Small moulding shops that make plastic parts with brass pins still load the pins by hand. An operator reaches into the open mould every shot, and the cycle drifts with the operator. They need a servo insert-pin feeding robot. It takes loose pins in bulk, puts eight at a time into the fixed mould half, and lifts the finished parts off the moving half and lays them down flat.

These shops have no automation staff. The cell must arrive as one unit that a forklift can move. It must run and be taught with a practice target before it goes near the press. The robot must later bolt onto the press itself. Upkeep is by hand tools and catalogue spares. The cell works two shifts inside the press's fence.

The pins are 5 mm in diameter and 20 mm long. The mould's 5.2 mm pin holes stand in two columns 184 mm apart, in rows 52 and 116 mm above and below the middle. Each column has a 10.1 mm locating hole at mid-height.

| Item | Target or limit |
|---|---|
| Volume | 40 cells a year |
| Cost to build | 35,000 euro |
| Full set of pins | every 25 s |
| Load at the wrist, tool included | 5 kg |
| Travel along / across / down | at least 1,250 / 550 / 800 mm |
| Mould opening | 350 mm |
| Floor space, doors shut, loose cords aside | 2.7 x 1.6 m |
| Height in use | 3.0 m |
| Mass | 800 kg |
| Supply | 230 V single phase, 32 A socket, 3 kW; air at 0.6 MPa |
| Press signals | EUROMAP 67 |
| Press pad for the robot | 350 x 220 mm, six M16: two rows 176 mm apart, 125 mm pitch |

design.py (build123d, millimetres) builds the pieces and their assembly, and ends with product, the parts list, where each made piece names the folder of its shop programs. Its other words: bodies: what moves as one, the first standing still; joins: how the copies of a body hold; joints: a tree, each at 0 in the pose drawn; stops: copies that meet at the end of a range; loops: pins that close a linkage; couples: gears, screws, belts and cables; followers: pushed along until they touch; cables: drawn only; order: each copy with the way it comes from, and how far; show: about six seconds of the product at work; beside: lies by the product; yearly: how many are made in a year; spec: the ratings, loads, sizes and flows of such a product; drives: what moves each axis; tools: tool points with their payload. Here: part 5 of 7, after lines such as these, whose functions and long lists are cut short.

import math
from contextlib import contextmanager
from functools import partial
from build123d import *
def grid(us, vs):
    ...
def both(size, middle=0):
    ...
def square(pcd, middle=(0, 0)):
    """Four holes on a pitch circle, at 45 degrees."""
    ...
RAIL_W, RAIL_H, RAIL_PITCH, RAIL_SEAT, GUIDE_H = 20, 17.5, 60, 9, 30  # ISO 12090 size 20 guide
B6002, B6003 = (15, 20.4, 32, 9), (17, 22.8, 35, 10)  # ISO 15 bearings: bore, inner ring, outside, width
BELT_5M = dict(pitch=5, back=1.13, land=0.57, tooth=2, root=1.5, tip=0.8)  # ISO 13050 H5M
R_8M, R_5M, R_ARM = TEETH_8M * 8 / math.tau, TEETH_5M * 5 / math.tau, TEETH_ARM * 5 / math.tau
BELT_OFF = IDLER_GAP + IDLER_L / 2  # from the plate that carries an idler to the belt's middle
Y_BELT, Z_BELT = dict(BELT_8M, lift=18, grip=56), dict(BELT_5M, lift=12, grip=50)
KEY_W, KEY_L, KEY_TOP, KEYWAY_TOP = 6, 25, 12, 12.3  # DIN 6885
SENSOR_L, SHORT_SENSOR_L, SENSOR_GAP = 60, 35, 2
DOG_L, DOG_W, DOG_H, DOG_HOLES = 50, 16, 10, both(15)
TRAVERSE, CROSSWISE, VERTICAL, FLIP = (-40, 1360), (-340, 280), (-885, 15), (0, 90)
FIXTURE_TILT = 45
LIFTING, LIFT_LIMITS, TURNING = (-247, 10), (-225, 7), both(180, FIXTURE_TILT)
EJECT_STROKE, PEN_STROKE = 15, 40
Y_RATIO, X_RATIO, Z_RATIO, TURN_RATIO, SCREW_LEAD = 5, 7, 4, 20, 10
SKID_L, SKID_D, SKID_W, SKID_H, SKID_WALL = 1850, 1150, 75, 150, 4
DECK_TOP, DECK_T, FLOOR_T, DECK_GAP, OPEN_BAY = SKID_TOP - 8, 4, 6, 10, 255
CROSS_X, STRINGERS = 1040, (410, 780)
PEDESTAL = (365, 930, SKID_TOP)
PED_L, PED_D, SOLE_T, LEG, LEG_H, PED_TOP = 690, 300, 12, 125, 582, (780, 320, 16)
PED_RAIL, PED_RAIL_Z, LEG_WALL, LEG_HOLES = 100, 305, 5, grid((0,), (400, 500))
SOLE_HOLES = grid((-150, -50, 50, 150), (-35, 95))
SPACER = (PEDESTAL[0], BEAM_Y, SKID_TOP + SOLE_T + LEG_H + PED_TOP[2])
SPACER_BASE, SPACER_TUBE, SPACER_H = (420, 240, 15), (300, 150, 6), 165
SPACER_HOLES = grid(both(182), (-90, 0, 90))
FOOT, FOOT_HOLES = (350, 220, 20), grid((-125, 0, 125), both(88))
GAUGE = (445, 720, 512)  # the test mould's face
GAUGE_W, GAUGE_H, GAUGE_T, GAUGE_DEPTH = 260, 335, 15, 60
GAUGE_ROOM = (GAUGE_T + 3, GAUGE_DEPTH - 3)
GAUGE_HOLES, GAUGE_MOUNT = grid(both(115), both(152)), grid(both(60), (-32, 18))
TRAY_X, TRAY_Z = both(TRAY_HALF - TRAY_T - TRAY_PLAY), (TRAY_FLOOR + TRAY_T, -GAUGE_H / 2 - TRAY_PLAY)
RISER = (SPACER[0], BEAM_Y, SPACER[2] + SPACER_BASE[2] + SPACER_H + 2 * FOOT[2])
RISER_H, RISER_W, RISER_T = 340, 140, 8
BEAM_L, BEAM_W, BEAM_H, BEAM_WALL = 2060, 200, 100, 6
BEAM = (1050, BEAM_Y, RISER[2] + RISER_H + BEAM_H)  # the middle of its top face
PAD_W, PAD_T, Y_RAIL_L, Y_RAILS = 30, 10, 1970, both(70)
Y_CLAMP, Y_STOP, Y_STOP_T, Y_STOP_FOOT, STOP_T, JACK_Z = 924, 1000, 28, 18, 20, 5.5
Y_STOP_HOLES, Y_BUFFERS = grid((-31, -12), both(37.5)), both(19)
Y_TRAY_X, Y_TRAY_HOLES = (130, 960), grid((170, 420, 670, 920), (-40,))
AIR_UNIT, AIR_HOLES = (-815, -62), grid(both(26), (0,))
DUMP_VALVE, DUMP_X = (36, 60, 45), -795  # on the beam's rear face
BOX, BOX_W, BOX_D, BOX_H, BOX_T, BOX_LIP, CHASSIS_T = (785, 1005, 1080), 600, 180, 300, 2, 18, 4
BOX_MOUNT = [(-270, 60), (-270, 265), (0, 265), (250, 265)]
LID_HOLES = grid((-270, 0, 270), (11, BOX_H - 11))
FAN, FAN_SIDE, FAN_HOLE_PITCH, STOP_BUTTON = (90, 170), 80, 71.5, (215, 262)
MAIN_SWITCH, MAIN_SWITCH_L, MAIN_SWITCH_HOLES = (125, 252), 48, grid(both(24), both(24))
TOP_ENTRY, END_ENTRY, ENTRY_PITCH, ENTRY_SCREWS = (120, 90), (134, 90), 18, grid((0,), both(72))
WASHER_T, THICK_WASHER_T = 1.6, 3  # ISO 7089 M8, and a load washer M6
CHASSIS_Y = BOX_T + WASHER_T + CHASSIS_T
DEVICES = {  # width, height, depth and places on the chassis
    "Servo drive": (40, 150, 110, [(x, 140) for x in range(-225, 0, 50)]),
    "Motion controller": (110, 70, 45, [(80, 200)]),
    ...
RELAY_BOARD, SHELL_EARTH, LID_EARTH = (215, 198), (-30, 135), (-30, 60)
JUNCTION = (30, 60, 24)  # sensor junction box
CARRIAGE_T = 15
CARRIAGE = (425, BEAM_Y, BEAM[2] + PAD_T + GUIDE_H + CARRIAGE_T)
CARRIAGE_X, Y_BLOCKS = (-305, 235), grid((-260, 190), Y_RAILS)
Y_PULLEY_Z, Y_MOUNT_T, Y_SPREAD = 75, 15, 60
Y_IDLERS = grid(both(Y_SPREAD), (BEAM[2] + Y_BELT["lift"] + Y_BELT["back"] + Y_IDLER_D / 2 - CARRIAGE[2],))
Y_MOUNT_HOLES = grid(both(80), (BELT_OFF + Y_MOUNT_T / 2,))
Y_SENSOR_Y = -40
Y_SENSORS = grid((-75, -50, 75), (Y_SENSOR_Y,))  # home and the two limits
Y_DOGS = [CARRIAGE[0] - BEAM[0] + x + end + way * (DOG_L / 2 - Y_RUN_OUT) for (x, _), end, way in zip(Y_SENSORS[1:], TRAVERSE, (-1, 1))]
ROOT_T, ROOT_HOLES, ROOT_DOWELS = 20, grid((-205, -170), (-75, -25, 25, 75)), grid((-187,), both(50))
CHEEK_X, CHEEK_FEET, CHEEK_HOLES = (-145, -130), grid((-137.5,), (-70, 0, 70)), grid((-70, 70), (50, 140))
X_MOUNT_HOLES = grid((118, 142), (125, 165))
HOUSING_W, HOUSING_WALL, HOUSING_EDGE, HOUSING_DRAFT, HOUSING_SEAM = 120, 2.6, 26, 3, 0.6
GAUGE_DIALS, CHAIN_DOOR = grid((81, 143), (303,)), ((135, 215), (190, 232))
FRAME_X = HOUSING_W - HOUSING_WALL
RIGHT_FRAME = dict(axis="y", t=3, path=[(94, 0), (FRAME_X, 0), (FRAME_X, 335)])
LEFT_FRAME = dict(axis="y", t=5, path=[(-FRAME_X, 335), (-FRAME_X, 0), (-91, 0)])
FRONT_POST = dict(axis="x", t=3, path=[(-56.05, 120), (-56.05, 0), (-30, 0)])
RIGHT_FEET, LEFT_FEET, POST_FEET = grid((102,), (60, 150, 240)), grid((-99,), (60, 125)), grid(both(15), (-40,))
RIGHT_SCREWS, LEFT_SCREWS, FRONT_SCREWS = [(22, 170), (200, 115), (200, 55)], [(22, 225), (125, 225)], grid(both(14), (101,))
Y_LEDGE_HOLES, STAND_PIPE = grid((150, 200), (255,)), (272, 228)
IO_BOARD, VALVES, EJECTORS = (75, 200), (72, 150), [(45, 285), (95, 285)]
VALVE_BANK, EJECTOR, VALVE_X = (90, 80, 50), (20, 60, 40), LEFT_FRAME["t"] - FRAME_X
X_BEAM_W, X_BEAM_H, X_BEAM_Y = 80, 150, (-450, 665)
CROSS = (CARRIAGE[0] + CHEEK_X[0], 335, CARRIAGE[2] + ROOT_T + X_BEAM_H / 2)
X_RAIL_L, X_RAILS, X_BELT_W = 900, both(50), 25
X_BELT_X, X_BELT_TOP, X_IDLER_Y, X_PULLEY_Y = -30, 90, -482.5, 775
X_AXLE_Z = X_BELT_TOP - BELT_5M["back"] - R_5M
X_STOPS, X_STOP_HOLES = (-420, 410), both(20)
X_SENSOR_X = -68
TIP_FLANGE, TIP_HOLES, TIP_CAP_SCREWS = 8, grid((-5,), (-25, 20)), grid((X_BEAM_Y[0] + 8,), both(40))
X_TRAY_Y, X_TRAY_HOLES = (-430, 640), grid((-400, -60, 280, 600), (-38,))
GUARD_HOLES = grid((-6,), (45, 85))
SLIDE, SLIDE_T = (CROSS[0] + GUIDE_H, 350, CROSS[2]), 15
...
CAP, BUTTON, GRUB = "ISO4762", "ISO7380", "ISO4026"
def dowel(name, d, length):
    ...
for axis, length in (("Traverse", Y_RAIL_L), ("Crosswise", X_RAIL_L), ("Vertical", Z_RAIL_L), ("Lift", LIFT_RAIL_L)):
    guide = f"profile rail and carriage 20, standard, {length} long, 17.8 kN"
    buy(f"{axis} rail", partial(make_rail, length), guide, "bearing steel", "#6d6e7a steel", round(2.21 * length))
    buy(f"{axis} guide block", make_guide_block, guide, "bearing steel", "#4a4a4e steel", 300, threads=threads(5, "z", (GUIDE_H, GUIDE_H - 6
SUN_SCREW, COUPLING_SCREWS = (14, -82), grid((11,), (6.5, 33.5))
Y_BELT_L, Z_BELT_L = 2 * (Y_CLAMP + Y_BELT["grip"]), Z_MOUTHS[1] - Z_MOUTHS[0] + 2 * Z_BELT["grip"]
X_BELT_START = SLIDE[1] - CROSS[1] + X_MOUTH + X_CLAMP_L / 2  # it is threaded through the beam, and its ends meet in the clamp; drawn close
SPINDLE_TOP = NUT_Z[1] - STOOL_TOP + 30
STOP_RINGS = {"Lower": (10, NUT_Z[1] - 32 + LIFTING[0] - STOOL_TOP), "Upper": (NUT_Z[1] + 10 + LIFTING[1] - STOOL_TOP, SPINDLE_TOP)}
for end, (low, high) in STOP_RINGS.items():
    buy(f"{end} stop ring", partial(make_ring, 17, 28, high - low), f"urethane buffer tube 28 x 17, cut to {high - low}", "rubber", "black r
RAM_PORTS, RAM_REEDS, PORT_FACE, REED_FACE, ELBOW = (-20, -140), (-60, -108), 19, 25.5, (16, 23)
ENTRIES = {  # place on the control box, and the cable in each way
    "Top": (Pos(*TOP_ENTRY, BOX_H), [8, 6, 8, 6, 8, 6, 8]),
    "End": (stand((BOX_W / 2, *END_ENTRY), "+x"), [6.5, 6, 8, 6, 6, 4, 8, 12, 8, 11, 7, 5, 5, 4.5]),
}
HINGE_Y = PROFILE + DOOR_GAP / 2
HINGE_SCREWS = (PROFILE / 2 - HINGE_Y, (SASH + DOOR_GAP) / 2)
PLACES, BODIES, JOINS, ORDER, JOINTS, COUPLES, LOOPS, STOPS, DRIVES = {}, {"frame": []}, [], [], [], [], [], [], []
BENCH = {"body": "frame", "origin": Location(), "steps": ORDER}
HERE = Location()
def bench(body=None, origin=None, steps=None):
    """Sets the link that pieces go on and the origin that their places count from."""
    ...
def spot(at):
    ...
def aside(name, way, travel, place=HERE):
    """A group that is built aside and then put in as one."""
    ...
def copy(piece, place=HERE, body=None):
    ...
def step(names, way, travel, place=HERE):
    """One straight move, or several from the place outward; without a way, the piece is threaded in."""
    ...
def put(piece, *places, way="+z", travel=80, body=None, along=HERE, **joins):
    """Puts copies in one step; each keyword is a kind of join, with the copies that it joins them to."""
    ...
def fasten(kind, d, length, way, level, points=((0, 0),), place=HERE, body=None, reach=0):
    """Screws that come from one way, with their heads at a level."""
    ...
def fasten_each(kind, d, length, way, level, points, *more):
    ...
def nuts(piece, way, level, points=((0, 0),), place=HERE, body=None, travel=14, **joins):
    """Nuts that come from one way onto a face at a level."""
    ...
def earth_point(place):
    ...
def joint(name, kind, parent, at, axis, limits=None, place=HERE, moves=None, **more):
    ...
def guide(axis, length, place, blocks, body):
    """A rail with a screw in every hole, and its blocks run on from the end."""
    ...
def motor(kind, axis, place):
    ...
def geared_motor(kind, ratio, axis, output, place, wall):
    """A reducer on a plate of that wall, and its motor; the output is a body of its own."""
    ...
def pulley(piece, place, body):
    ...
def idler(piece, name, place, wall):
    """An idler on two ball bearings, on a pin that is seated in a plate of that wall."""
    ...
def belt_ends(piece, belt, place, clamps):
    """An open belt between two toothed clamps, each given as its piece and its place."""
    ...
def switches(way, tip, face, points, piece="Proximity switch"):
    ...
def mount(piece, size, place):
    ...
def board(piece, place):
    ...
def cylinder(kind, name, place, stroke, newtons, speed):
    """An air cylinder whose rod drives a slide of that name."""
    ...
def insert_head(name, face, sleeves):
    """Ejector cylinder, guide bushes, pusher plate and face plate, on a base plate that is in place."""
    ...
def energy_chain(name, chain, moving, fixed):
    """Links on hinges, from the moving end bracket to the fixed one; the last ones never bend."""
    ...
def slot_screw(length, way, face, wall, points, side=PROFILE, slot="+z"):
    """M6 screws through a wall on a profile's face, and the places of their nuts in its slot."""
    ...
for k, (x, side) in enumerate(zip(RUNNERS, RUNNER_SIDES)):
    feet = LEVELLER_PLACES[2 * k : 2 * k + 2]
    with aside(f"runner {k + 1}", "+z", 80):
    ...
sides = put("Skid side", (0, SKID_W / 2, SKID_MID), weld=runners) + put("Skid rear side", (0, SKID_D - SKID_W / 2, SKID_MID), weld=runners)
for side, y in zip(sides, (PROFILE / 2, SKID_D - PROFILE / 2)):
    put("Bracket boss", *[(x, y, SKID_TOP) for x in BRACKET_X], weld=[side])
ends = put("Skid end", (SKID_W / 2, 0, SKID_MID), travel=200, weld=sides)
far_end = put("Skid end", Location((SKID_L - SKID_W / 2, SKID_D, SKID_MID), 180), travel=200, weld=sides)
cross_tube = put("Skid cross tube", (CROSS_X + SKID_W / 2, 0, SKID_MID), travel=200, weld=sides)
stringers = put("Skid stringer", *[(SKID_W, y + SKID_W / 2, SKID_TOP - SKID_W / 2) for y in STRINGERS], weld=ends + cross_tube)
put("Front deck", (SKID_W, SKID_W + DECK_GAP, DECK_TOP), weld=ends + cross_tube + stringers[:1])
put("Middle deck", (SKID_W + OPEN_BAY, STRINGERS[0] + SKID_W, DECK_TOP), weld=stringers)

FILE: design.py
deck = put("Feeder deck", (CROSS_X, 0, DECK_TOP), weld=sides + cross_tube + far_end)
put("Pedestal pad", PEDESTAL, weld=[stringers[1], sides[1]])
legs = put("Table leg", *[(x, y, DECK_TOP) for x, y in grid(both(TABLE_SIZE[0] / 2 - 35, TABLE[0]), both(TABLE_SIZE[1] / 2 - 35, TABLE[1]))], weld=deck)
table = put("Table top", TABLE, weld=legs)
put("Stage top", STAGE, weld=put("Stage leg", (STAGE[0] + 40, STAGE[1], TABLE[2]), weld=table))

# ---- Fixture lift
with bench(origin=LIFT):
    with aside("column", "+z", 80):
        foot = put("Column foot", (0, 0, COLUMN_BASE))
        put("Lift column", (COLUMN_X, SPINDLE[1], 0), weld=foot)
        put("Chain post", (*CHAIN_POST, 0), weld=foot)
        guide("Lift", LIFT_RAIL_L, stand((COLUMN_X, GUIDE_H, LIFT_RAIL_Z), "-y", "+z"), [z - LIFT_RAIL_Z for _, z in LIFT_BLOCKS], "lift")
        dog_face = COLUMN_X + COLUMN / 2 - SKIM
        put("Limit dog", *[stand((dog_face, LIFT_DOG_Y, z), "+x", "+z") for z in LIFT_DOGS], way="+x", travel=20)
        fasten(CAP, 4, 12, "+x", dog_face + DOG_H - 4.5, LIFT_DOG_HOLES)
        round_at, diamond_at = (point("z", COLUMN_BASE - COLUMN_FOOT_T - COLUMN_PIN_OUT, at) for at in COLUMN_DOWELS)
        put(dowel("Column dowel", COLUMN_PIN_D, COLUMN_PIN_L), Pos(round_at), travel=30, press=foot)
        put("Column diamond pin", Plane(diamond_at, round_at - diamond_at, WAY["z"]).location, travel=30, press=foot)  # its lands lie square to the line to the dowel
    fasten_each(CAP, 6, 20, "+z", COLUMN_BASE, COLUMN_HOLES)
    stool = Pos(*SPINDLE, STOOL_TOP)
    put("Motor stool", stool, way="-x")
    fasten(CAP, 6, 30, "-x", 24, STOOL_HOLES, stool)
    coupling_place = stool * Pos(0, 0, -74)
    coupling = put("Coupling", coupling_place, way="-x", body="lift rotor")
    lift_motor = motor("Lift motor", "lift", stool * Pos(0, 0, -STOOL_H))
    spindle = [copy("Ball screw", stool, "lift rotor"), copy("Screw bearing unit", stool)]
    step(spindle, "+z", 80)
    lower_ring = put("Lower stop ring", stool * Pos(0, 0, STOP_RINGS["Lower"][0]), travel=SPINDLE_TOP, glue=spindle[1:])
    fasten(CAP, 4, 20, "+z", 10, square(SUPPORT_PCD), stool)
    fasten(CAP, 3, 10, "+y", 2, COUPLING_SCREWS, coupling_place, "lift rotor", reach=40)
    JOINS += [[*coupling, lift_motor[1], "clamp"], [*coupling, spindle[0], "clamp"]]
with bench("lift", LIFT):
    put("Nut bracket", travel=80)
    nut = put("Ball nut", (*SPINDLE, NUT_Z[1]))
    fasten_each(CAP, 5, 20, "+z", NUT_Z[1] + 10, shifted(NUT_HOLES, SPINDLE))
    upper_ring = put("Upper stop ring", stool * Pos(0, 0, STOP_RINGS["Upper"][0]), travel=30, body="lift rotor")
    put("Spindle washer", stool * Pos(0, 0, SPINDLE_TOP), travel=15, body="lift rotor", glue=upper_ring)
    fasten(BUTTON, 8, 12, "+z", SPINDLE_TOP + 2, place=stool, body="lift rotor")
    STOPS += [{"joint": "lift", "at": at, "between": [*nut, ring]} for at, ring in zip(LIFTING, lower_ring + upper_ring)]
    with aside("lift plate", "-y", 80):
        put("Lift plate")
        put("Proximity switch", stand(point("y", LIFT_DOG_Y - DOG_W / 2 - SENSOR_GAP, LIFT_SENSOR), "-y"), way="+y", travel=SENSOR_L)
        nuts("Switch nut", "+y", 0, [LIFT_SENSOR], travel=SENSOR_L)
        switches("+y", FIXTURE[1] - LIFT[1] + DOG_H + SENSOR_GAP, 0, [TURN_SENSOR])
    fasten(CAP, 5, 12, "-y", 5 - LIFT_T, block_holes(LIFT_BLOCKS, True))
    fasten(CAP, 6, 16, "-y", 6.5 - LIFT_T, NUT_MOUNT)
    put("Lift mast", way="+y", travel=30)
    fasten(BUTTON, 5, 12, "+y", 3, MAST_HOLES)
    fixture_axle = stand((0, 0, 0), "-y")
    fixture_motor = geared_motor("Small motor", TURN_RATIO, "fixture", "fixture", fixture_axle, LIFT_T)
    joint("lift", "slide", "frame", (COLUMN_X, 0, -160), "+z", LIFTING)
    joint("fixture", "hinge", "lift", (0, 0, 0), "+z", TURNING, fixture_axle)
    COUPLES.append({"follows": "lift rotor", "drive": "lift", "ratio": -360 / SCREW_LEAD, "between": [spindle[0], *nut], "unit": True})
with bench("fixture", Pos(LIFT) * fixture_axle * Pos(0, 0, SHAFT_SHOULDER + HUB_L)):
    with aside("fixture hub", "+z", 80):
        put(dowel("Hub dowel", 5, 16), *[(*at, -9) for at in HUB_DOWELS], travel=20, press=put("Fixture hub"))
    nuts("Thick washer", "+z", -HUB_RECESS)
    fasten(BUTTON, 6, 16, "+z", THICK_WASHER_T - HUB_RECESS)
    fasten(GRUB, 5, 8, "+x", KEY_TOP + 8, [(0, -21)])
FIXTURE_HEAD = stand(FIXTURE, "-y") * Rot(0, 0, -FIXTURE_TILT)
with bench("fixture", FIXTURE_HEAD):
    with aside("fixture base", "+z", 100):
        put("Fixture base")
        put("Guide post", *[(*at, HEAD_T) for at in POSTS])
        fasten(CAP, 6, 20, "-z", 0, POSTS)
        put("Fixture end bar", *[(0, y, HEAD_T) for x, y in END_BAR_HOLES if x > 0])
        fasten(CAP, 5, 16, "-z", 0, END_BAR_HOLES)
        put("Limit dog", stand((TURN_SENSOR[1], 0, 0), "-z", "+y"), way="-z", travel=20)
        fasten(CAP, 4, 12, "-z", 4.5 - DOG_H, TURN_DOG_HOLES)
    fasten(CAP, 5, 12, "+z", HEAD_T - 5, HUB_HOLES)
    insert_head("fixture ejector", "Fixture face", "Nest")
    fasten(BUTTON, 5, 16, "+z", FACE_Z + HEAD_T, END_BAR_HOLES)
    put("Pilot bush", *[(*at, FACE_Z + HEAD_T) for at in PILOTS], travel=20)
    for side, nose, way in ((-1, "-x", "+x"), (1, "+x", "-x")):  # each ball presses an insert against the far wall of its nest
        for y in PIN_ROWS:
            at = stand((side * (PIN_X - INSERT_D / 2), y, FACE_Z + HEAD_T + PLUNGER_Z), nose)
            step([copy("Ball plunger body", at), copy("Ball plunger ball", at)], way, 10)
energy_chain("lift chain", LIFT_CHAIN, "lift", "frame")

# ---- Pin feeder
with bench(origin=BOWL):
    put("Rubber mount", *[(*at, -MOUNT_H - BOWL_JACK) for at in BOWL_FEET], travel=30)
    nuts("Thin nut M8", "+z", -WASHER_T - 4, BOWL_FEET, travel=40)  # these set the chute's height once the mounts have settled
    nuts("Bowl washer", "+z", -WASHER_T, BOWL_FEET, travel=40)
    step([copy("Bowl drive"), copy("Feeder bowl", (0, 0, BOWL_DRIVE_H)), copy("Bowl spiral", (0, 0, BOWL_DRIVE_H))], ("+z", "-y"), (30, 400))
    nuts("Bowl washer", "+z", 12, BOWL_FEET, travel=20)
    nuts("Lock nut M8", "+z", 12 + WASHER_T, BOWL_FEET, travel=20)
TABLE_BOX = Pos(TABLE) * Location((*TABLE_JUNCTION, 0), -90)
mount("Junction box", JUNCTION, TABLE_BOX)
mount("Valve bank", VALVE_BANK, Pos(TABLE) * Pos(*FEEDER_VALVES))
mount("Feeder controller", SHAKER_BOX, Pos(TABLE) * Pos(*SHAKER_BOX_AT))
earth_point(Pos(TABLE) * Pos(*TABLE_EARTH))
with bench(origin=LOADER):
    with aside("escapement", "+z", 60):
        channel = put("Escapement block")
        STOPS.append({"joint": "shuttle", "at": PEN_STROKE, "between": put("Shuttle", (PEN_STROKE, SHUTTLE_Y, 0), way="+y", body="shuttle") + channel})
        nuts("Rod nut", "+x", PEN_STROKE + SHUTTLE_X[1], [(SHUTTLE_Y, 0)], body="shuttle")  # the rod's thread sets the shuttle in line with the track
        put("Escapement end", (ESCAPE_X[1], 0, 0), way="+x")
        fasten(CAP, 5, 20, "+x", ESCAPE_X[1] + 12, ESCAPE_END_HOLES)
        SHUTTLE_RAM, PUSHER_RAM = stand((ESCAPE_X[1] + 12, SHUTTLE_Y, 0), "-x", "-y"), stand((0, ESCAPE_Y[0], 0), "+y", "-x")
        for kind, name, place in (("Feed", "shuttle", SHUTTLE_RAM), ("Pusher", "pin pusher", PUSHER_RAM)):
            step(cylinder(kind, name, place, PEN_STROKE, 38, 300), "-z", 40, place)
        put("Gate plate", way="+y")
        fasten(CAP, 5, 16, "+y", -5.5, GATE_HOLES)
        put("Pin sensor", (*PIN_SENSOR, ESCAPE_H / 2), travel=20)
        put("Pin sensor", stand(point("y", -GATE_T, NEST_SENSOR), "-y"), way="-y", travel=20)  # sees each loaded pin as the lift rises
    nuts("Thick washer", "-z", STAGE[2] - STAGE_SIZE[2] - LOADER[2], GATE_FEET)
    fasten(CAP, 6, 25, "-z", STAGE[2] - STAGE_SIZE[2] - LOADER[2] - THICK_WASHER_T, GATE_FEET)
    put("Linear feeder", way="+x", travel=160)
    fasten_each(CAP, 6, 16, "+z", STAGE[2] - LOADER[2] + 8, SHAKER_HOLES)
    track = put("Pin track")
    fasten(CAP, 4, 25, "+z", -0.5, TRACK_HOLES)
    put("Insert pin", *[stand((PEN_STROKE, TRACK_Y[1] - 1 - k * (INSERT_L + 2), TRACK_RISE), "-y") for k in range(7)], travel=20, rests=track)

# ---- Enclosure
POST_X, POST_Y, SIDE_X = both(CAGE_L / 2 - PROFILE, CAGE_L / 2), (PROFILE / 2, SKID_D - PROFILE / 2), (PROFILE / 2, CAGE_L - PROFILE / 2)
PANE_OFF, LOW_POST = (SLOT_W - PANE_T) / 2, (POST_X[0], POST_Y[1])


def rail(piece, length, place, side=PROFILE, cells=1, way="+z", travel=CAGE_H, seats=()):
    """A profile with a screw in each end of its cores, slid down the slots of two uprights."""
    with aside(f"{piece.lower()} {len(PLACES.get(piece, [])) + 1}", way, travel):
        name = put(piece, place)
        for nut in seats:
            put("Slot nut", nut, along=place, travel=length)
        fasten(BUTTON, 8, 20, "-z", -SLOTS[side][0], cores(side, cells), place)
        fasten(BUTTON, 8, 20, "+z", length + SLOTS[side][0], cores(side, cells), place)
    return name


def glaze(piece, place, travel):
    """A pane with its gasket laid round it, slid down the slots."""
    with aside(f"{piece.lower()} {len(PLACES.get(piece, [])) + 1}", "+z", travel):
        put(piece, place)
        BENCH["steps"].append({"put": [copy(f"{piece} gasket", place)], "in_place": "wound"})


def strips(piece, along, way, starts, profile):
    places = [Plane(at, toward(along).cross(toward(way)), toward(along)).location for at in starts]
    put(piece, *places, way=way, travel=20, snap=profile)


with bench(origin=CAGE):
    posts = {}
    for x, y in grid(POST_X, POST_Y):
        right = x > CAGE_L / 2
        way, face, size = ("+x", CAGE_L, "small") if right else ("-x", 0, "large")
        posts[x, y] = put("Rear post" if (x, y) == LOW_POST else "Corner post", Location((x, y, 0), 0 if right else 180), way="-y" if y < PROFILE else "+y", travel=60)
        seats, tighten = slot_screw(16, way, face, 6, [(y, BRACKETS[size][1])])
        for nut in seats + slot_screw(12, way, face, 3, grid((y,), [DOOR_Z + DOOR_H / 2 + z for z in HINGE_Z]))[0] * right:
            put("Slot nut", nut, travel=CAGE_H + 12 - nut.position.Z)
        put(f"{size.capitalize()} floor bracket", Location((face, y, 0), 0 if right else 180), way=way, travel=30)
        tighten()
    fasten_each(BUTTON, 8, 16, "+z", 6, grid([x - CROSS_X for x in BRACKET_X], POST_Y))
    front, rear = POST_Y
    sill = rail("Sill rail", FRONT_RAIL_L, stand((2 * PROFILE, front, SILL), "+x"))
    put("Front pane", (CAGE_L / 2, front - PANE_OFF, 0), travel=CAGE_H)
    head = rail("Head rail", FRONT_RAIL_L, stand((2 * PROFILE, front, CAGE_H - PROFILE), "+x", "+z"), cells=2, travel=100)
    for x, z in PANE_SCREWS:
        put("Panel block", (CAGE_L / 2 + x, front + PANE_T / 2 - PANE_OFF, z), way=("-z", "+y"), travel=(20, 60))
    fasten(BUTTON, 6, 16, "-y", front - SLOT_W / 2, shifted(PANE_SCREWS, (CAGE_L / 2, 0)))
    strips("Front strip", "+x", "-y", [(2 * PROFILE, 0, SILL)], sill)
    strips("Front strip", "+x", "-y", [(2 * PROFILE, 0, z) for z in both(PROFILE / 2, CAGE_H - PROFILE)], head)
    strips("Front strip", "+x", "+z", [(2 * PROFILE, front, CAGE_H)], head)
    for x in POST_X:
        strips("Post strip", "+z", "-y", [(u, 0, 0) for u in both(PROFILE / 2, x)], posts[x, front])
    for piece, length, start, way, pane_name, pane_place in (
        ("Sill rail", FRONT_RAIL_L, (2 * PROFILE, rear), "+x", "Rear pane", Pos(CAGE_L / 2, rear, 0)),
        ("Side rail", SIDE_RAIL_L, (SIDE_X[0], PROFILE), "+y", "Side pane", Location((SIDE_X[0], SKID_D / 2, 0), 90)),
    ):
        rail(piece, length, stand((*start, SILL), way))
        glaze(pane_name, pane_place, CAGE_H)
        rail(piece, length, stand((*start, LOW_WALL - PROFILE / 2), way), travel=180)
    CATCHES = grid(both(70, SKID_D / 2), (CAGE_H - PROFILE / 2,))
    catch_nuts, tighten = slot_screw(16, "-x", CAGE_L - PROFILE, 7, CATCHES, slot="+y")
    for z, seats in ((SILL, []), (CAGE_H - PROFILE / 2, catch_nuts)):
        side_rail = rail("Side rail", SIDE_RAIL_L, stand((SIDE_X[1], PROFILE, z), "+y"), travel=CAGE_H + PROFILE - z, seats=seats)
        strips("Side strip", "+y", "+x", [(CAGE_L, PROFILE, z)], side_rail)
    strips("Side strip", "+y", "+z", [(SIDE_X[1], PROFILE, CAGE_H)], side_rail)
    for at, post_copies in posts.items():
        put("Post cap", (*at, LOW_WALL if at == LOW_POST else CAGE_H), travel=20, press=post_copies)
    catches = put("Door switch", *[(CAGE_L - PROFILE, *at) for at in CATCHES], way="-x", travel=30)
    tighten()

# The rear door is the front one turned over
for k, (name, y) in enumerate((("front door", HINGE_Y), ("rear door", SKID_D - HINGE_Y))):
    with bench(origin=Pos(CAGE) * Location((CAGE_L + HINGE_T, y, DOOR_Z + DOOR_H / 2), (180 * k, 0, 0))):
        middle, stiles = -HINGE_T - SASH / 2, (HINGE_SCREWS[1], HINGE_SCREWS[1] + DOOR_W - SASH)
        with aside(name, "+x", 100), bench(name):
            uprights = put("Door stile", *[(middle, v, -DOOR_H / 2) for v in stiles])
            hinge_nuts, tighten_hinges = slot_screw(12, "+x", -HINGE_T, 4, grid(stiles[:1], HINGE_Z), SASH)
            handle_nuts, tighten_handle = slot_screw(16, "+x", -HINGE_T, 8, grid(stiles[1:], both(HANDLE_PITCH / 2)), SASH)
            for nut in hinge_nuts + handle_nuts:
                put("Slot nut", nut, travel=DOOR_H)
            door_rails = [stand((middle, stiles[0] + SASH / 2, z), "+y") for z in both((DOOR_H - SASH) / 2)]
            strike = (CATCHES[0][0] - HINGE_Y, both((DOOR_H - SASH) / 2)[1 - k])
            strike_nuts, tighten_striker = slot_screw(12, "-x", -HINGE_T - SASH, STRIKE_T, shifted(grid(STRIKE_HOLES, (0,)), strike), SASH, "+y")
            rail("Door rail", DOOR_W - 2 * SASH, door_rails[0], SASH, way="-z", travel=40, seats=strike_nuts * k)
            glaze("Door pane", Location((middle, sum(stiles) / 2, 0), 90), DOOR_H)
            rail("Door rail", DOOR_W - 2 * SASH, door_rails[1], SASH, travel=40, seats=strike_nuts * (1 - k))
            striker = put("Door striker", (-HINGE_T - SASH, *strike), way="-x", travel=20)
            tighten_striker()
            put("Door handle", (-HINGE_T, stiles[1], 0), way="+x")
            tighten_handle()
            strips("Short strip", "+z", "+x", [(-HINGE_T, stiles[1], z) for z in (-DOOR_H / 2, DOOR_H / 2 - SHORT_STRIP)], uprights[1:])
            for z in HINGE_Z:
                leaves = [copy("Hinge post leaf", (0, 0, z), "frame"), copy("Hinge door leaf", (0, 0, z))]
                step(leaves, "+x", 30)
            tighten_hinges()
        fasten(BUTTON, 6, 12, "+x", -5, grid(HINGE_SCREWS[:1], HINGE_Z))
        joint(name, "hinge", "frame", (0, 0, HINGE_Z[0]), "-z", (0, 180))
        STOPS += [{"joint": name, "at": 0, "between": [*striker, catches[k]]}, {"joint": name, "at": 180, "between": leaves}]

# ---- Pedestal, test mould and spacer
with bench(origin=PEDESTAL):
    with aside("pedestal", "+z", 80):
        legs = put("Pedestal leg", *[Location((x, y, SOLE_T), 180 * (x > 0)) for x, y in grid(both((PED_L - LEG) / 2), both((PED_D - LEG) / 2))], weld=put("Pedestal sole"))
        for k, y in enumerate(both((PED_D - LEG) / 2)):
            put("Pedestal rail", (0, y, PED_RAIL_Z), travel=400, weld=legs[k::2])
        put("Pedestal top", (0, 0, SOLE_T + LEG_H), weld=legs)
    fasten(CAP, 16, 30, "+z", SOLE_T, SOLE_HOLES)
with bench(origin=GAUGE):
    with aside("test mould box", "-y", 80):
        shell = put("Test mould box")
        put("Pin funnel", way="-z", weld=shell)
        nuts("Clinch nut M6", "+y", GAUGE_ROOM[0], GAUGE_HOLES, press=shell)
    fasten(CAP, 5, 10, "-y", GAUGE_ROOM[1], GAUGE_MOUNT)
    with aside("test mould", "-y", 80):
        mould = put("Test mould")
        put("Pin wiper", *[(x, 0, 0) for x in both(PIN_X)], way="+y", travel=20, glue=mould)
    fasten(CAP, 6, 16, "-y", 6.5, GAUGE_HOLES)
    with aside("pin tray", "-y", 80), bench("pin tray"):
        tray = put("Pin tray")
        put("Tray back", way="+y", travel=20, weld=tray)
        STOPS.append({"joint": "pin tray", "at": 0, "between": put("Tray front", way="-y", travel=20, weld=tray) + mould})
    joint("pin tray", "slide", "frame", (0, sum(GAUGE_ROOM) / 2, TRAY_Z[0]), "-y", (0, GAUGE_DEPTH), comes_out=True)
with bench(origin=SPACER):
    with aside("spacer", "+z", 80):
        put("Spacer top", (0, 0, SPACER_BASE[2] + SPACER_H + FOOT[2]), weld=put("Spacer tube", (0, 0, SPACER_BASE[2]), weld=put("Spacer base")))
    fasten(CAP, 16, 35, "+z", SPACER_BASE[2], SPACER_HOLES)

# ---- Riser and traverse beam, one MIG weldment
with aside("traverse frame", "+z", 80):
    with bench(origin=RISER):
        foot = put("Riser foot")
        rear = put("Riser side", (0, (RISER_W - RISER_T) / 2, 0), weld=foot)
        webs = put("Riser back", way="-y", travel=200, weld=rear) + put("Riser belly", way="-y", travel=200, weld=rear + foot)
        front = put("Riser side", (0, (RISER_T - RISER_W) / 2, 0), way="-y", weld=foot + webs)
    put("Box boss", *[Pos(BOX) * stand((x, 0, z), "-y") for x, z in BOX_MOUNT], way="+y", weld=rear)
    with bench(origin=BEAM):
        put("Rail pad", *[(0, y, 0) for y in Y_RAILS], weld=put("Traverse beam", weld=front + rear))
fasten(CAP, 16, 40, "+z", 0, FOOT_HOLES, Pos(RISER))
with bench(origin=BEAM):
    for y in Y_RAILS:
        guide("Traverse", Y_RAIL_L, Pos(0, y, PAD_T), [CARRIAGE[0] - BEAM[0] + x for x, v in Y_BLOCKS if v == y], "carriage")
    BEAM_ENDS = [Rot(0, 0, 180), HERE]
    put("Traverse stop", *[end * Pos(Y_STOP, 0, 0) for end in BEAM_ENDS])
    fasten(CAP, 8, 35, "+z", Y_STOP_FOOT, Y_STOP_BOLTS)
    nuts("Lock nut M8", "-z", -BEAM_WALL, Y_STOP_BOLTS)
    y_buffers = [put("Buffer", *[end * stand((Y_STOP, y, Y_BUFFER_Z), "-x") for y in Y_BUFFERS], way="-x", along=end, travel=25)[0] for end in BEAM_ENDS]
    put("Limit dog", *[(x, Y_SENSOR_Y, 0) for x in Y_DOGS])
    fasten(CAP, 4, 12, "+z", DOG_H - 4.5, [(x + u, Y_SENSOR_Y) for x in Y_DOGS for u in DOG_HOLES])
    belt_ends("Traverse belt", Y_BELT, stand((-Y_BELT_L / 2, 0, Y_BELT["lift"]), "-y"), [("Belt clamp", end * Pos(Y_CLAMP, 0, 0)) for end in BEAM_ENDS])
    for end in BEAM_ENDS:  # tensioning screws
        fasten(CAP, 5, 45, "+x", Y_STOP + Y_STOP_T, [(0, JACK_Z)], end)
    put("Traverse tray", way="+y")
    fasten(BUTTON, 5, 10, "+y", BEAM_W / 2 + 3, Y_TRAY_HOLES)
    put("Filter regulator", (*AIR_UNIT, -BEAM_H), way="-y")
    fasten(CAP, 5, 10, "-z", -BEAM_H - 3, shifted(AIR_HOLES, AIR_UNIT))
DUMP = Pos(BEAM) * stand((DUMP_X, BEAM_W / 2, -BEAM_H / 2), "+y", "+z")
mount("Dump valve", DUMP_VALVE, DUMP)

# ---- Control box
with bench(origin=BOX):
    with aside("control box", "+y", 250):
        shell = put("Box shell")
        fan, fan_screws = stand((BOX_T - BOX_W / 2, *FAN), "+x"), grid(both(FAN_HOLE_PITCH / 2), both(FAN_HOLE_PITCH / 2))
        nuts("Clinch nut M4", "-z", -BOX_T, ENTRY_SCREWS, ENTRIES["Top"][0], press=shell)
        nuts("Clinch nut M4", "-y", BOX_D - BOX_T, LID_HOLES, press=shell)
        nuts("Clinch nut M4", "-z", 0, [SHELL_EARTH], press=shell)
        for piece, x, way, place, points in (("Box fan end", -BOX_W / 2, "-x", fan, fan_screws), ("Box cable end", BOX_W / 2 - BOX_T, "+x", ENTRIES["End"][0], ENTRY_SCREWS)):
            with aside(piece.lower(), way, 80):
                nuts("Clinch nut M4", "-z", -BOX_T, points, place, press=put(piece, (x, 0, 0), weld=shell))
    nuts("Chassis washer", "+y", BOX_T, BOX_MOUNT)
    put("Chassis", (0, CHASSIS_Y - CHASSIS_T, 0), way="+y", travel=200)
    fasten(BUTTON, 8, 20, "+y", CHASSIS_Y, BOX_MOUNT)
    earth_point(Pos(*SHELL_EARTH, BOX_T))
    put("Box fan", fan, way="+y", travel=150)
    fasten(CAP, 4, 30, "+z", 25, fan_screws, fan)
    isolator = stand((-BOX_W / 2, *MAIN_SWITCH), "-x")
    put("Main switch", isolator, way="+x", travel=30)
    put("Main switch front", isolator, way="-x", travel=30)
    fasten(BUTTON, 4, 12, "+z", 4, MAIN_SWITCH_HOLES, isolator)
    for name, size in DEVICES.items():
        for x, z in size[3]:
            mount(name, size, stand((x, CHASSIS_Y, z), "+y", "-x"))
    board("Relay board", stand((RELAY_BOARD[0], CHASSIS_Y, RELAY_BOARD[1]), "+y", "-x"))
    for name, (place, _) in ENTRIES.items():
        put(f"{name} cable entry", place, along=place, travel=30)
        fasten(CAP, 4, 16, "+z", 12, ENTRY_SCREWS, place)
    with aside("box lid", "+y", 80):
        nuts("Clinch nut M4", "+y", BOX_D + BOX_T, [LID_EARTH], press=put("Box lid", (0, BOX_D, 0)))
        earth_point(stand(point("y", BOX_D, LID_EARTH), "-y"))
        for piece, way in (("Stop button", "+y"), ("Stop contacts", "-y")):
            put(piece, stand((STOP_BUTTON[0], BOX_D + BOX_T, STOP_BUTTON[1]), "+y"), way=way)
    fasten(BUTTON, 4, 8, "+y", BOX_D + BOX_T, LID_HOLES)

# ---- Carriage with the crosswise beam
with bench("carriage", CARRIAGE):
    with aside("carriage", "+z", 120):
        carriage_plate = put("Carriage plate")
        put(dowel("Root dowel", 8, 40), *[(*at, -12) for at in ROOT_DOWELS], press=carriage_plate)
        put("Root spacer")
        with bench(origin=CROSS):
            put("Crosswise beam")
        fasten(CAP, 10, 45, "-z", -CARRIAGE_T, ROOT_HOLES)
        put("Root cheek", way="+x", travel=20)
        fasten(CAP, 8, 30, "-z", -CARRIAGE_T, CHEEK_FEET)
        fasten(CAP, 8, 25, "+x", CHEEK_X[1], CHEEK_HOLES)
        with aside("traverse drive", "+z", 250):
            put("Traverse motor mount")
            y_axle = stand((0, BELT_OFF + Y_MOUNT_T, Y_PULLEY_Z), "-y", "+z")
            y_motor = geared_motor("Traverse motor", Y_RATIO, "traverse", "traverse pulley", y_axle, Y_MOUNT_T)
            y_pulley = pulley("Drive pulley", y_axle * Pos(0, 0, BELT_OFF + Y_MOUNT_T), "traverse pulley")
            y_idlers = [idler("Traverse idler", f"traverse idler {k + 1}", stand((x, BELT_OFF, z), "-y"), Y_MOUNT_T) for k, (x, z) in enumerate(Y_IDLERS)]
        fasten(CAP, 8, 30, "-z", -CARRIAGE_T, Y_MOUNT_HOLES)
    fasten(CAP, 5, 12, "+z", -8, block_holes(Y_BLOCKS))
    put("Traverse belt bight", stand((-Y_SPREAD, 0, BEAM[2] + Y_BELT["lift"] - CARRIAGE[2]), "-y"), way=None)
    switches("+z", BEAM[2] + DOG_H + SENSOR_GAP - CARRIAGE[2], 0, Y_SENSORS)
    joint("traverse", "slide", "frame", (0, Y_RAILS[0], -CARRIAGE_T), "+x", TRAVERSE, moves="carriage")
    joint("traverse pulley", "hinge", "carriage", (0, 0, 0), "+z", place=y_axle)

with bench("carriage", CROSS):
    for z in X_RAILS:
        guide("Crosswise", X_RAIL_L, stand((0, 0, z), "+x", "-y"), [CROSS[1] - SLIDE[1] - y for y, v in X_BLOCKS if v == z], "slide")
    put("Crosswise stop", *[(0, y + way * STOP_T / 2, 0) for y, way in zip(X_STOPS, (-1, 1))], way="+x")
    fasten(CAP, 6, 30, "+x", 21.5, grid((X_STOPS[0] - STOP_T / 2, X_STOPS[1] + STOP_T / 2), X_STOP_HOLES))
    x_buffers = [put("Buffer", stand((GUIDE_H / 2, y, 0), way), way=way, travel=25)[0] for y, way in zip(X_STOPS, ("+y", "-y"))]
    put("Limit dog", *[Location((X_SENSOR_X, y, X_BEAM_H / 2), 90) for y in X_DOGS])
    fasten(CAP, 4, 12, "+z", X_BEAM_H / 2 + DOG_H - 4.5, [(X_SENSOR_X, y + u) for y in X_DOGS for u in DOG_HOLES])
    put("Crosswise tray", way="-x")
    fasten(BUTTON, 5, 10, "-x", -X_BEAM_W - 3, X_TRAY_HOLES)
    put("Tip bracket", way="-y")
    fasten(CAP, 5, 20, "-y", X_BEAM_Y[0] - TIP_FLANGE, TIP_HOLES)
    x_idler = idler("Idler", "crosswise idler", stand((X_BELT_X + BELT_OFF, X_IDLER_Y, X_AXLE_Z), "-x"), 12)
    put("Crosswise motor plate", way="+y")
    fasten(CAP, 8, 25, "+x", CHEEK_X[1] - CHEEK_X[0], shifted(X_MOUNT_HOLES, (ROOT.Y, ROOT.Z)))
    x_axle = stand((0, X_PULLEY_Y, X_AXLE_Z), "-x", "-y")
    x_motor = geared_motor("Small motor", X_RATIO, "crosswise", "crosswise pulley", x_axle, 12)
    x_pulley = pulley("Fine pulley", x_axle * Pos(0, 0, -X_BELT_X), "crosswise pulley")
    joint("crosswise pulley", "hinge", "carriage", (0, 0, 0), "+z", place=x_axle)
    put("Crosswise belt", stand((X_BELT_X, X_BELT_START, X_AXLE_Z + R_5M), "+x"), way=None)
    put("Pulley guard", way="+y")
    fasten(BUTTON, 4, 8, "+y", X_PULLEY_Y + 49.5, GUARD_HOLES)
    put("Tip cap", way="-y")
    fasten(BUTTON, 4, 10, "-x", -X_BEAM_W - 5, TIP_CAP_SCREWS)

# ---- Slide with the vertical drive
with bench("slide", SLIDE):
    with aside("slide", "+x", 320):
        slide_plate = put("Slide plate")
        put("Vertical guide block", *[stand((SLIDE_T + GUIDE_H, y, z), "-x", "+z") for y, z in Z_BLOCKS], way="+x")
        fasten(CAP, 5, 12, "-x", 8, block_holes(Z_BLOCKS, True))
        put("Striker", way="-x")
        put("Slide shelf", way="-x")
        fasten(CAP, 6, 20, "+x", SLIDE_T - 6.5, STRIKER_HOLES + SHELF_HOLES)
        mount("Junction box", JUNCTION, Pos(*SLIDE_JUNCTION, SHELF_TOP))
        z_axle, jack_axle = stand((0, *Z_MOTOR), "+x", "+z"), stand((SLIDE_T, *JACKSHAFT), "+x", "+z")
        z_motor = geared_motor("Vertical motor", Z_RATIO, "vertical", "vertical pulley", z_axle, SLIDE_T)
        z_pulley = pulley("Plain pulley", z_axle * Pos(0, 0, SLIDE_T + JACK_KEYS[0]), "vertical pulley")  # the transfer belt slides on over its end
        put("Guide foot")
        fasten(CAP, 5, 16, "-z", X_BELT_TOP + 5.5, GUIDE_FEET)
        put("Bridge", *[(0, JACKSHAFT[0], z) for z in BRIDGES], way="+x", travel=100)
        fasten(CAP, 6, 20, "-x", 6.5, BRIDGE_HOLES)
    fasten(CAP, 5, 12, "+x", SLIDE_T - 8, block_holes(X_BLOCKS))
    clamp_top = X_BELT_TOP - BELT_5M["back"] - BELT_5M["land"]
    x_clamp = put("Crosswise clamp", Location((X_BELT_X - GUIDE_H, X_MOUTH, clamp_top), 90), way="-x", travel=90)
    fasten(CAP, 5, 25, "+z", SHELF_TOP, X_CLAMP_SCREWS)
    switches("+z", X_BEAM_H / 2 + DOG_H + SENSOR_GAP, SHELF_TOP, X_SENSORS)
    switches("-x", Z_SENSOR_TIPS[0], 0, [ZONE_SENSOR], "Short proximity switch")
    switches("-x", Z_SENSOR_TIPS[1], 0, HOME_SENSORS)
    switches("-x", Z_SENSOR_TIPS[3], 0, [LOW_SENSOR])
    put("Chain guide", way="-y")
    fasten(BUTTON, 5, 10, "-y", 28, POST_HOLES)
    fasten(BUTTON, 5, 12, "+x", Z_GUIDE_X, GUIDE_HOLES)
    joint("crosswise", "slide", "carriage", (0, 0, X_RAILS[0]), "+y", CROSSWISE, moves="slide")
    joint("vertical pulley", "hinge", "slide", (0, 0, 0), "+z", place=z_axle)
    joint("jackshaft", "hinge", "slide", (0, 0, 0), "+z", place=jack_axle)

# ---- Arm
with bench("arm", ARM):
    with aside("arm", "+z", 1200):
        arm = put("Vertical arm")
        guide("Vertical", Z_RAIL_L, stand((-ARM_W / 2, 0, Z_RAIL_L / 2), "-x", "+z"), [], None)
        put("Arm strip", (0, -ARM_D / 2, 0), way="-y", glue=arm)
        put("Arm dog", (Z_DOG_X, -ARM_D / 2, Z_DOG_Z), way="-y")
        fasten(CAP, 4, 20, "-y", 4.5 - ARM_D / 2 - Z_DOG[2], ARM_DOG_HOLES)
        put("Home dog", way="-y")
        fasten(CAP, 4, 12, "-y", -ARM_D / 2 - HOME_DOG["t"], HOME_DOG_HOLES)
        put("Limit dog", stand(point("y", ARM_D / 2, LOW_DOG), "+y", "+z"), way="+y")
        fasten(CAP, 4, 12, "+y", ARM_D / 2 + DOG_H - 4.5, LOW_DOG_HOLES)
        put("Arm lug", (0, ARM_D / 2, Z_LUG), way="+y")
        fasten(CAP, 8, 30, "+y", ARM_D / 2 + 18, Z_LUG_HOLES)
        put("Top bracket", (0, 0, ARM_L))
        fasten(CAP, 6, 16, "+z", ARM_L + 5, TOP_HOLES)
        put("Spare fitting", *[(*at, ARM_L + 5) for at in SPARE_PORTS])
        clamps = [(piece, stand((0, ARM_D / 2, z), "+y", x)) for piece, z, x in zip(("Arm belt anchor", "Arm belt clamp"), Z_MOUTHS, ("-z", "+z"))]
        belt_ends("Vertical belt", Z_BELT, stand((0, ARM_D / 2 + Z_BELT["lift"], Z_MOUTHS[0] - Z_BELT["grip"]), "-x", "+z"), clamps)
        fasten(CAP, 5, 40, "+z", Z_LUG + Z_LUG_T, [(0, ARM_D / 2 + JACK_Z)])  # tensioning screw
    put("Top cover", way="+x")
    fasten(BUTTON, 4, 16, "+x", 44, TOP_COVER_HOLES)
    joint("vertical", "slide", "slide", (-ARM_W / 2, 0, 100), "+z", VERTICAL, moves="arm")
with bench("slide", SLIDE):
    rings = [copy(f"Bearing 6002 {ring} ring", jack_axle * Pos(0, 0, -B6002[3]), body) for ring, body in (("inner", "jackshaft"), ("outer", None))]
    step(rings, "+x", 20)
    with aside("jackshaft", "+x", 40), bench("jackshaft"):
        jackshaft = put("Jackshaft", jack_axle, press=rings[:1])
        put("Parallel key", *[jack_axle * Pos(0, 0, z) for z in JACK_KEYS])
        jack_pulley = pulley("Fine pulley", jack_axle * Pos(0, 0, JACK_KEYS[0]) * Rot(180, 0, 0), None)
        arm_pulley = pulley("Arm pulley", jack_axle * Pos(0, 0, JACK_KEYS[1]), None)
    put("Transfer belt", stand((SLIDE_T + JACK_KEYS[0], JACKSHAFT[0] - R_5M, JACKSHAFT[1]), "+x", "+z"), way=None)
    put("Vertical belt bight", stand((ARM_X, ARM_D / 2 + Z_BELT["lift"], Z_IDLERS[0][1]), "-x", "+z"), way=None)
    with aside("outer plate", "+x", 80):
        outer_plate = put("Outer plate")
        far_rings = [copy(f"Bearing 6002 {ring} ring", jack_axle * Pos(0, 0, JACK_L), body) for ring, body in (("inner", "jackshaft"), ("outer", None))]
        step(far_rings, "-x", 20)
        z_idlers = [idler("Vertical idler", f"vertical idler {k + 1}", stand((OUTER_X, y, z), "-x"), OUTER_T) for k, (y, z) in enumerate(Z_IDLERS)]
    JOINS += [[rings[1], *slide_plate, "press"], [far_rings[1], *outer_plate, "press"], [far_rings[0], *jackshaft, "press"]]
    fasten(CAP, 6, 16, "+x", OUTER_X + OUTER_T - 6.5, BRIDGE_HOLES)
    z_buffers = [put("Arm buffer", stand((ARM_X - 5, JACKSHAFT[0], z + toward(way).Z * BRIDGE_H / 2), way), way=way, travel=25)[0] for z, way in zip(BRIDGES, ("+z", "-z"))]

# ---- Wrist
with bench("arm", WRIST):
    wrist_ram = [copy("Wrist cylinder", (0, -THROW, THROW + RAM_L), "wrist cylinder"), copy("Wrist piston rod", (0, -THROW, THROW), "wrist rod")]
    step(wrist_ram, "-z", 260)
    put("Cylinder pin", stand((-ARM_W / 2, -THROW, THROW + RAM_L), "+x"), way="+x", press=arm)
    put("Throttle elbow", *[stand((PORT_FACE, -THROW, THROW + RAM_L + z), "+x", "+z") for z in RAM_PORTS], way="+x", travel=40, body="wrist cylinder")
    with aside("wrist fork", "-z", 100):
        fork = put("Wrist fork")
        stop_screws = fasten(GRUB, 8, 30, "+z", STOP_Z + 30, WRIST_STOPS)
        nuts("Thin nut M8", "+z", -PIVOT_Z, WRIST_STOPS)
        absorber_rods = {}
        for name, at, pressed in zip(("hanging absorber", "flipped absorber"), ABSORBERS, (ABSORBER_STROKE - ABSORBER_SPARE, 0)):
            nose = Pos(*at, STOP_Z + ABSORBER_SPARE)
            absorber_rods[name] = copy("Absorber rod", nose * Pos(0, 0, pressed), name)
            step([copy("Shock absorber", nose), absorber_rods[name]], "+z", 40)
            joint(name, "slide", "arm", (0, 0, 0), "+z", (-pressed, ABSORBER_STROKE - pressed), nose)
        nuts("Absorber nut", "+z", -PIVOT_Z, ABSORBERS, travel=50)
    fasten(CAP, 6, 20, "-z", -PIVOT_Z - FORK_T + 6.5, shifted(ARM_END_HOLES, (0, -PIVOT_Y)), reach=70)
    with aside("wrist flap", "-z", 80), bench("hand"):
        flap = put("Wrist flap")
        tail_pads, face_pads = (put("Rest pad", *[stand(point(way[1], TOOL_FACE, at), way) for at in pads], way=way, travel=20, press=flap) for way, pads in (("+z", TAIL_PADS), ("+y", FACE_PADS)))
    FOLLOWERS = [{"joint": name, "between": [plunger, pad], "toward": -1} for (name, plunger), pad in zip(absorber_rods.items(), (tail_pads[1], face_pads[0]))]
    put(dowel("Crank pin", 8, 30), stand((-15, -THROW, THROW), "+x"), way="+x", travel=70, body="hand", press=flap)
    shaft = put("Wrist shaft", stand((0, 0, 0), "+x", "-z"), way="+x", travel=110, body="hand")
    fasten(GRUB, 6, 12, "+y", WRIST_SHAFT_D / 2 + 11, grid(both(20), (0,)), body="hand")
    for way in ("-x", "+x"):
        rings = [copy(f"Bearing 6002 {ring} ring", stand(toward(way) * (FORK_OUT - B6002[3]), way), body) for ring, body in (("inner", "hand"), ("outer", None))]
        step(rings, way, 20)
        JOINS += [[rings[0], *shaft, "press"], [rings[1], *fork, "press"]]
        put("Circlip 15", stand(toward(way) * FORK_OUT, way), way=way, travel=10, body="hand", snap=shaft)
    joint("wrist", "hinge", "arm", (0, 0, 0), "+x", FLIP, moves="hand", after={"vertical": -250})  # the gripper swings only below the slide's cover and the beam
    joint("wrist cylinder", "hinge", "arm", (0, -THROW, THROW + RAM_L), "+x")
    joint("wrist rod", "slide", "wrist cylinder", (0, -THROW, THROW + 100), "-z")
    LOOPS.append({"between": ["wrist rod", "hand"], "at": spot((0, -THROW, THROW)), "axis": [1, 0, 0]})

# ---- Gripper: pickup rods toward the fixed mould half, cups toward the moving one. It is changed whole, by four screws and one plug.
GRIPPER_HEAD = stand(GRIPPER, "+y", "-x")
CUP_HEAD = GRIPPER_HEAD * Pos(0, 0, -CUP_POST_L) * Rot(0, 180, 0)
with bench("hand", GRIPPER_HEAD):
    put(dowel("Tool dowel", 6, 16), *[(*at, -9) for at in TOOL_DOWELS], press=flap)
    with aside("gripper", ("+z", "-y"), (10, 150)):
        put("Gripper base")
        put("Guide post", *[(*at, HEAD_T) for at in POSTS])
        fasten(CAP, 6, 20, "-z", 0, POSTS)
        put("Cup post", *[(*at, -CUP_POST_L) for at in CUP_POSTS], way="-z")
        fasten(CAP, 6, 20, "+z", HEAD_T, CUP_POSTS)
        put("Tool socket", way="-z")
        fasten(CAP, 4, 30, "-z", -TOOL_COUPLING[2], TOOL_COUPLING_HOLES)
        insert_head("gripper ejector", "Gripper face", "Pickup rod")
        put("Pilot pin", *[(*at, FACE_Z + HEAD_T) for at in PILOTS], press=["Gripper face-1"])
        for side, way in ((-1, "+x"), (1, "-x")):
            put("Barb fitting", *[stand((side * (PIN_X - 6), y, FACE_Z + HEAD_T + 8), way) for y in PIN_ROWS], way=way, travel=10)
        put("Vacuum manifold", (0, 0, FACE_Z + HEAD_T))
        fasten(CAP, 4, 20, "+z", FACE_Z + HEAD_T + MANIFOLD[2], MANIFOLD_HOLES)
        with bench(origin=CUP_HEAD):
            with aside("cup plate", "+z", 80):
                put("Cup plate")
                for at in PINS:
                    put("Suction cup", (*at, CUP_PLATE_T + 16), snap=put("Cup stem", (*at, CUP_PLATE_T)))
                put("Cup manifold", Location((0, CUP_MANIFOLD, 0), (0, 180, 0)), way="-z")
                fasten(CAP, 4, 20, "-z", -MANIFOLD[2], shifted(MANIFOLD_HOLES, (0, CUP_MANIFOLD)))
            fasten(BUTTON, 6, 16, "+z", CUP_PLATE_T, CUP_POSTS)
    fasten_each(BUTTON, 6, 20, "+z", HEAD_T, TOOL_HOLES, HERE, None, POST_L)
    put("Tool plug", way=("+y", "-z"), travel=(10, 30))

# ---- Chains, valves and covers of the robot
energy_chain("crosswise chain", X_CHAIN, "slide", "carriage")
energy_chain("vertical chain", Z_CHAIN, "arm", "slide")
with bench("slide", SLIDE):
    put("Motor hood", travel=200)
    fasten(BUTTON, 4, 10, "+z", SHELF_TOP + 3, HOOD_HOLES)
    put("Slide cover", way="+x", travel=200)
    fasten(BUTTON, 4, 8, "-y", COVER_Y[0] - 1.5, COVER_FRONT)
    fasten(BUTTON, 4, 8, "+y", COVER_Y[1] + 1.5, COVER_REAR)
with bench("carriage", CARRIAGE):
    with aside("left frame", "+z", 400):
        put("Left frame")
        mount("Valve bank", VALVE_BANK, stand((VALVE_X, *VALVES), "+x"))
        for at in EJECTORS:
            mount("Vacuum ejector", EJECTOR, stand((VALVE_X, *at), "+x"))
    with aside("right frame", "+z", 400):
        wall = put("Right frame")
        nuts("Clinch nut M4", "-x", FRAME_X - 3, RIGHT_SCREWS, press=wall)
        nuts("Clinch nut M5", "-x", FRAME_X - 3, Y_LEDGE_HOLES, press=wall)
        board("Signal board", stand((FRAME_X - 3, *IO_BOARD), "-x", "+z"))
    with aside("front post", "+z", 200):
        nuts("Clinch nut M4", "+y", FRONT_POST["path"][0][0] + 3, FRONT_SCREWS, press=put("Front post"))
    for sheet, feet in ((LEFT_FRAME, LEFT_FEET), (RIGHT_FRAME, RIGHT_FEET), (FRONT_POST, POST_FEET)):
        fasten_each(CAP, 5, 12, "+z", sheet["t"], feet)
    put("Right housing", way="+x", travel=200)
    fasten(BUTTON, 4, 8, "+x", HOUSING_W, RIGHT_SCREWS)
    put("Vacuum switch", *[stand((FRAME_X, *at), "+x") for at in GAUGE_DIALS], way="+x", travel=30)
    put("Pressure switch", stand((FRAME_X, *STAND_PIPE), "+x"), way="+x", travel=30)
    nuts("Switch nut", "-x", FRAME_X - 3, GAUGE_DIALS + [STAND_PIPE], travel=135)
    put("Left housing", travel=420)
    fasten(BUTTON, 4, 8, "-x", -HOUSING_W, LEFT_SCREWS)
    fasten(BUTTON, 4, 10, "-y", -59.45, FRONT_SCREWS)
    put("Chain ledge", way="+x")
    fasten(BUTTON, 5, 12, "+x", HOUSING_W + 3, Y_LEDGE_HOLES)
energy_chain("traverse chain", Y_CHAIN, "carriage", "frame")
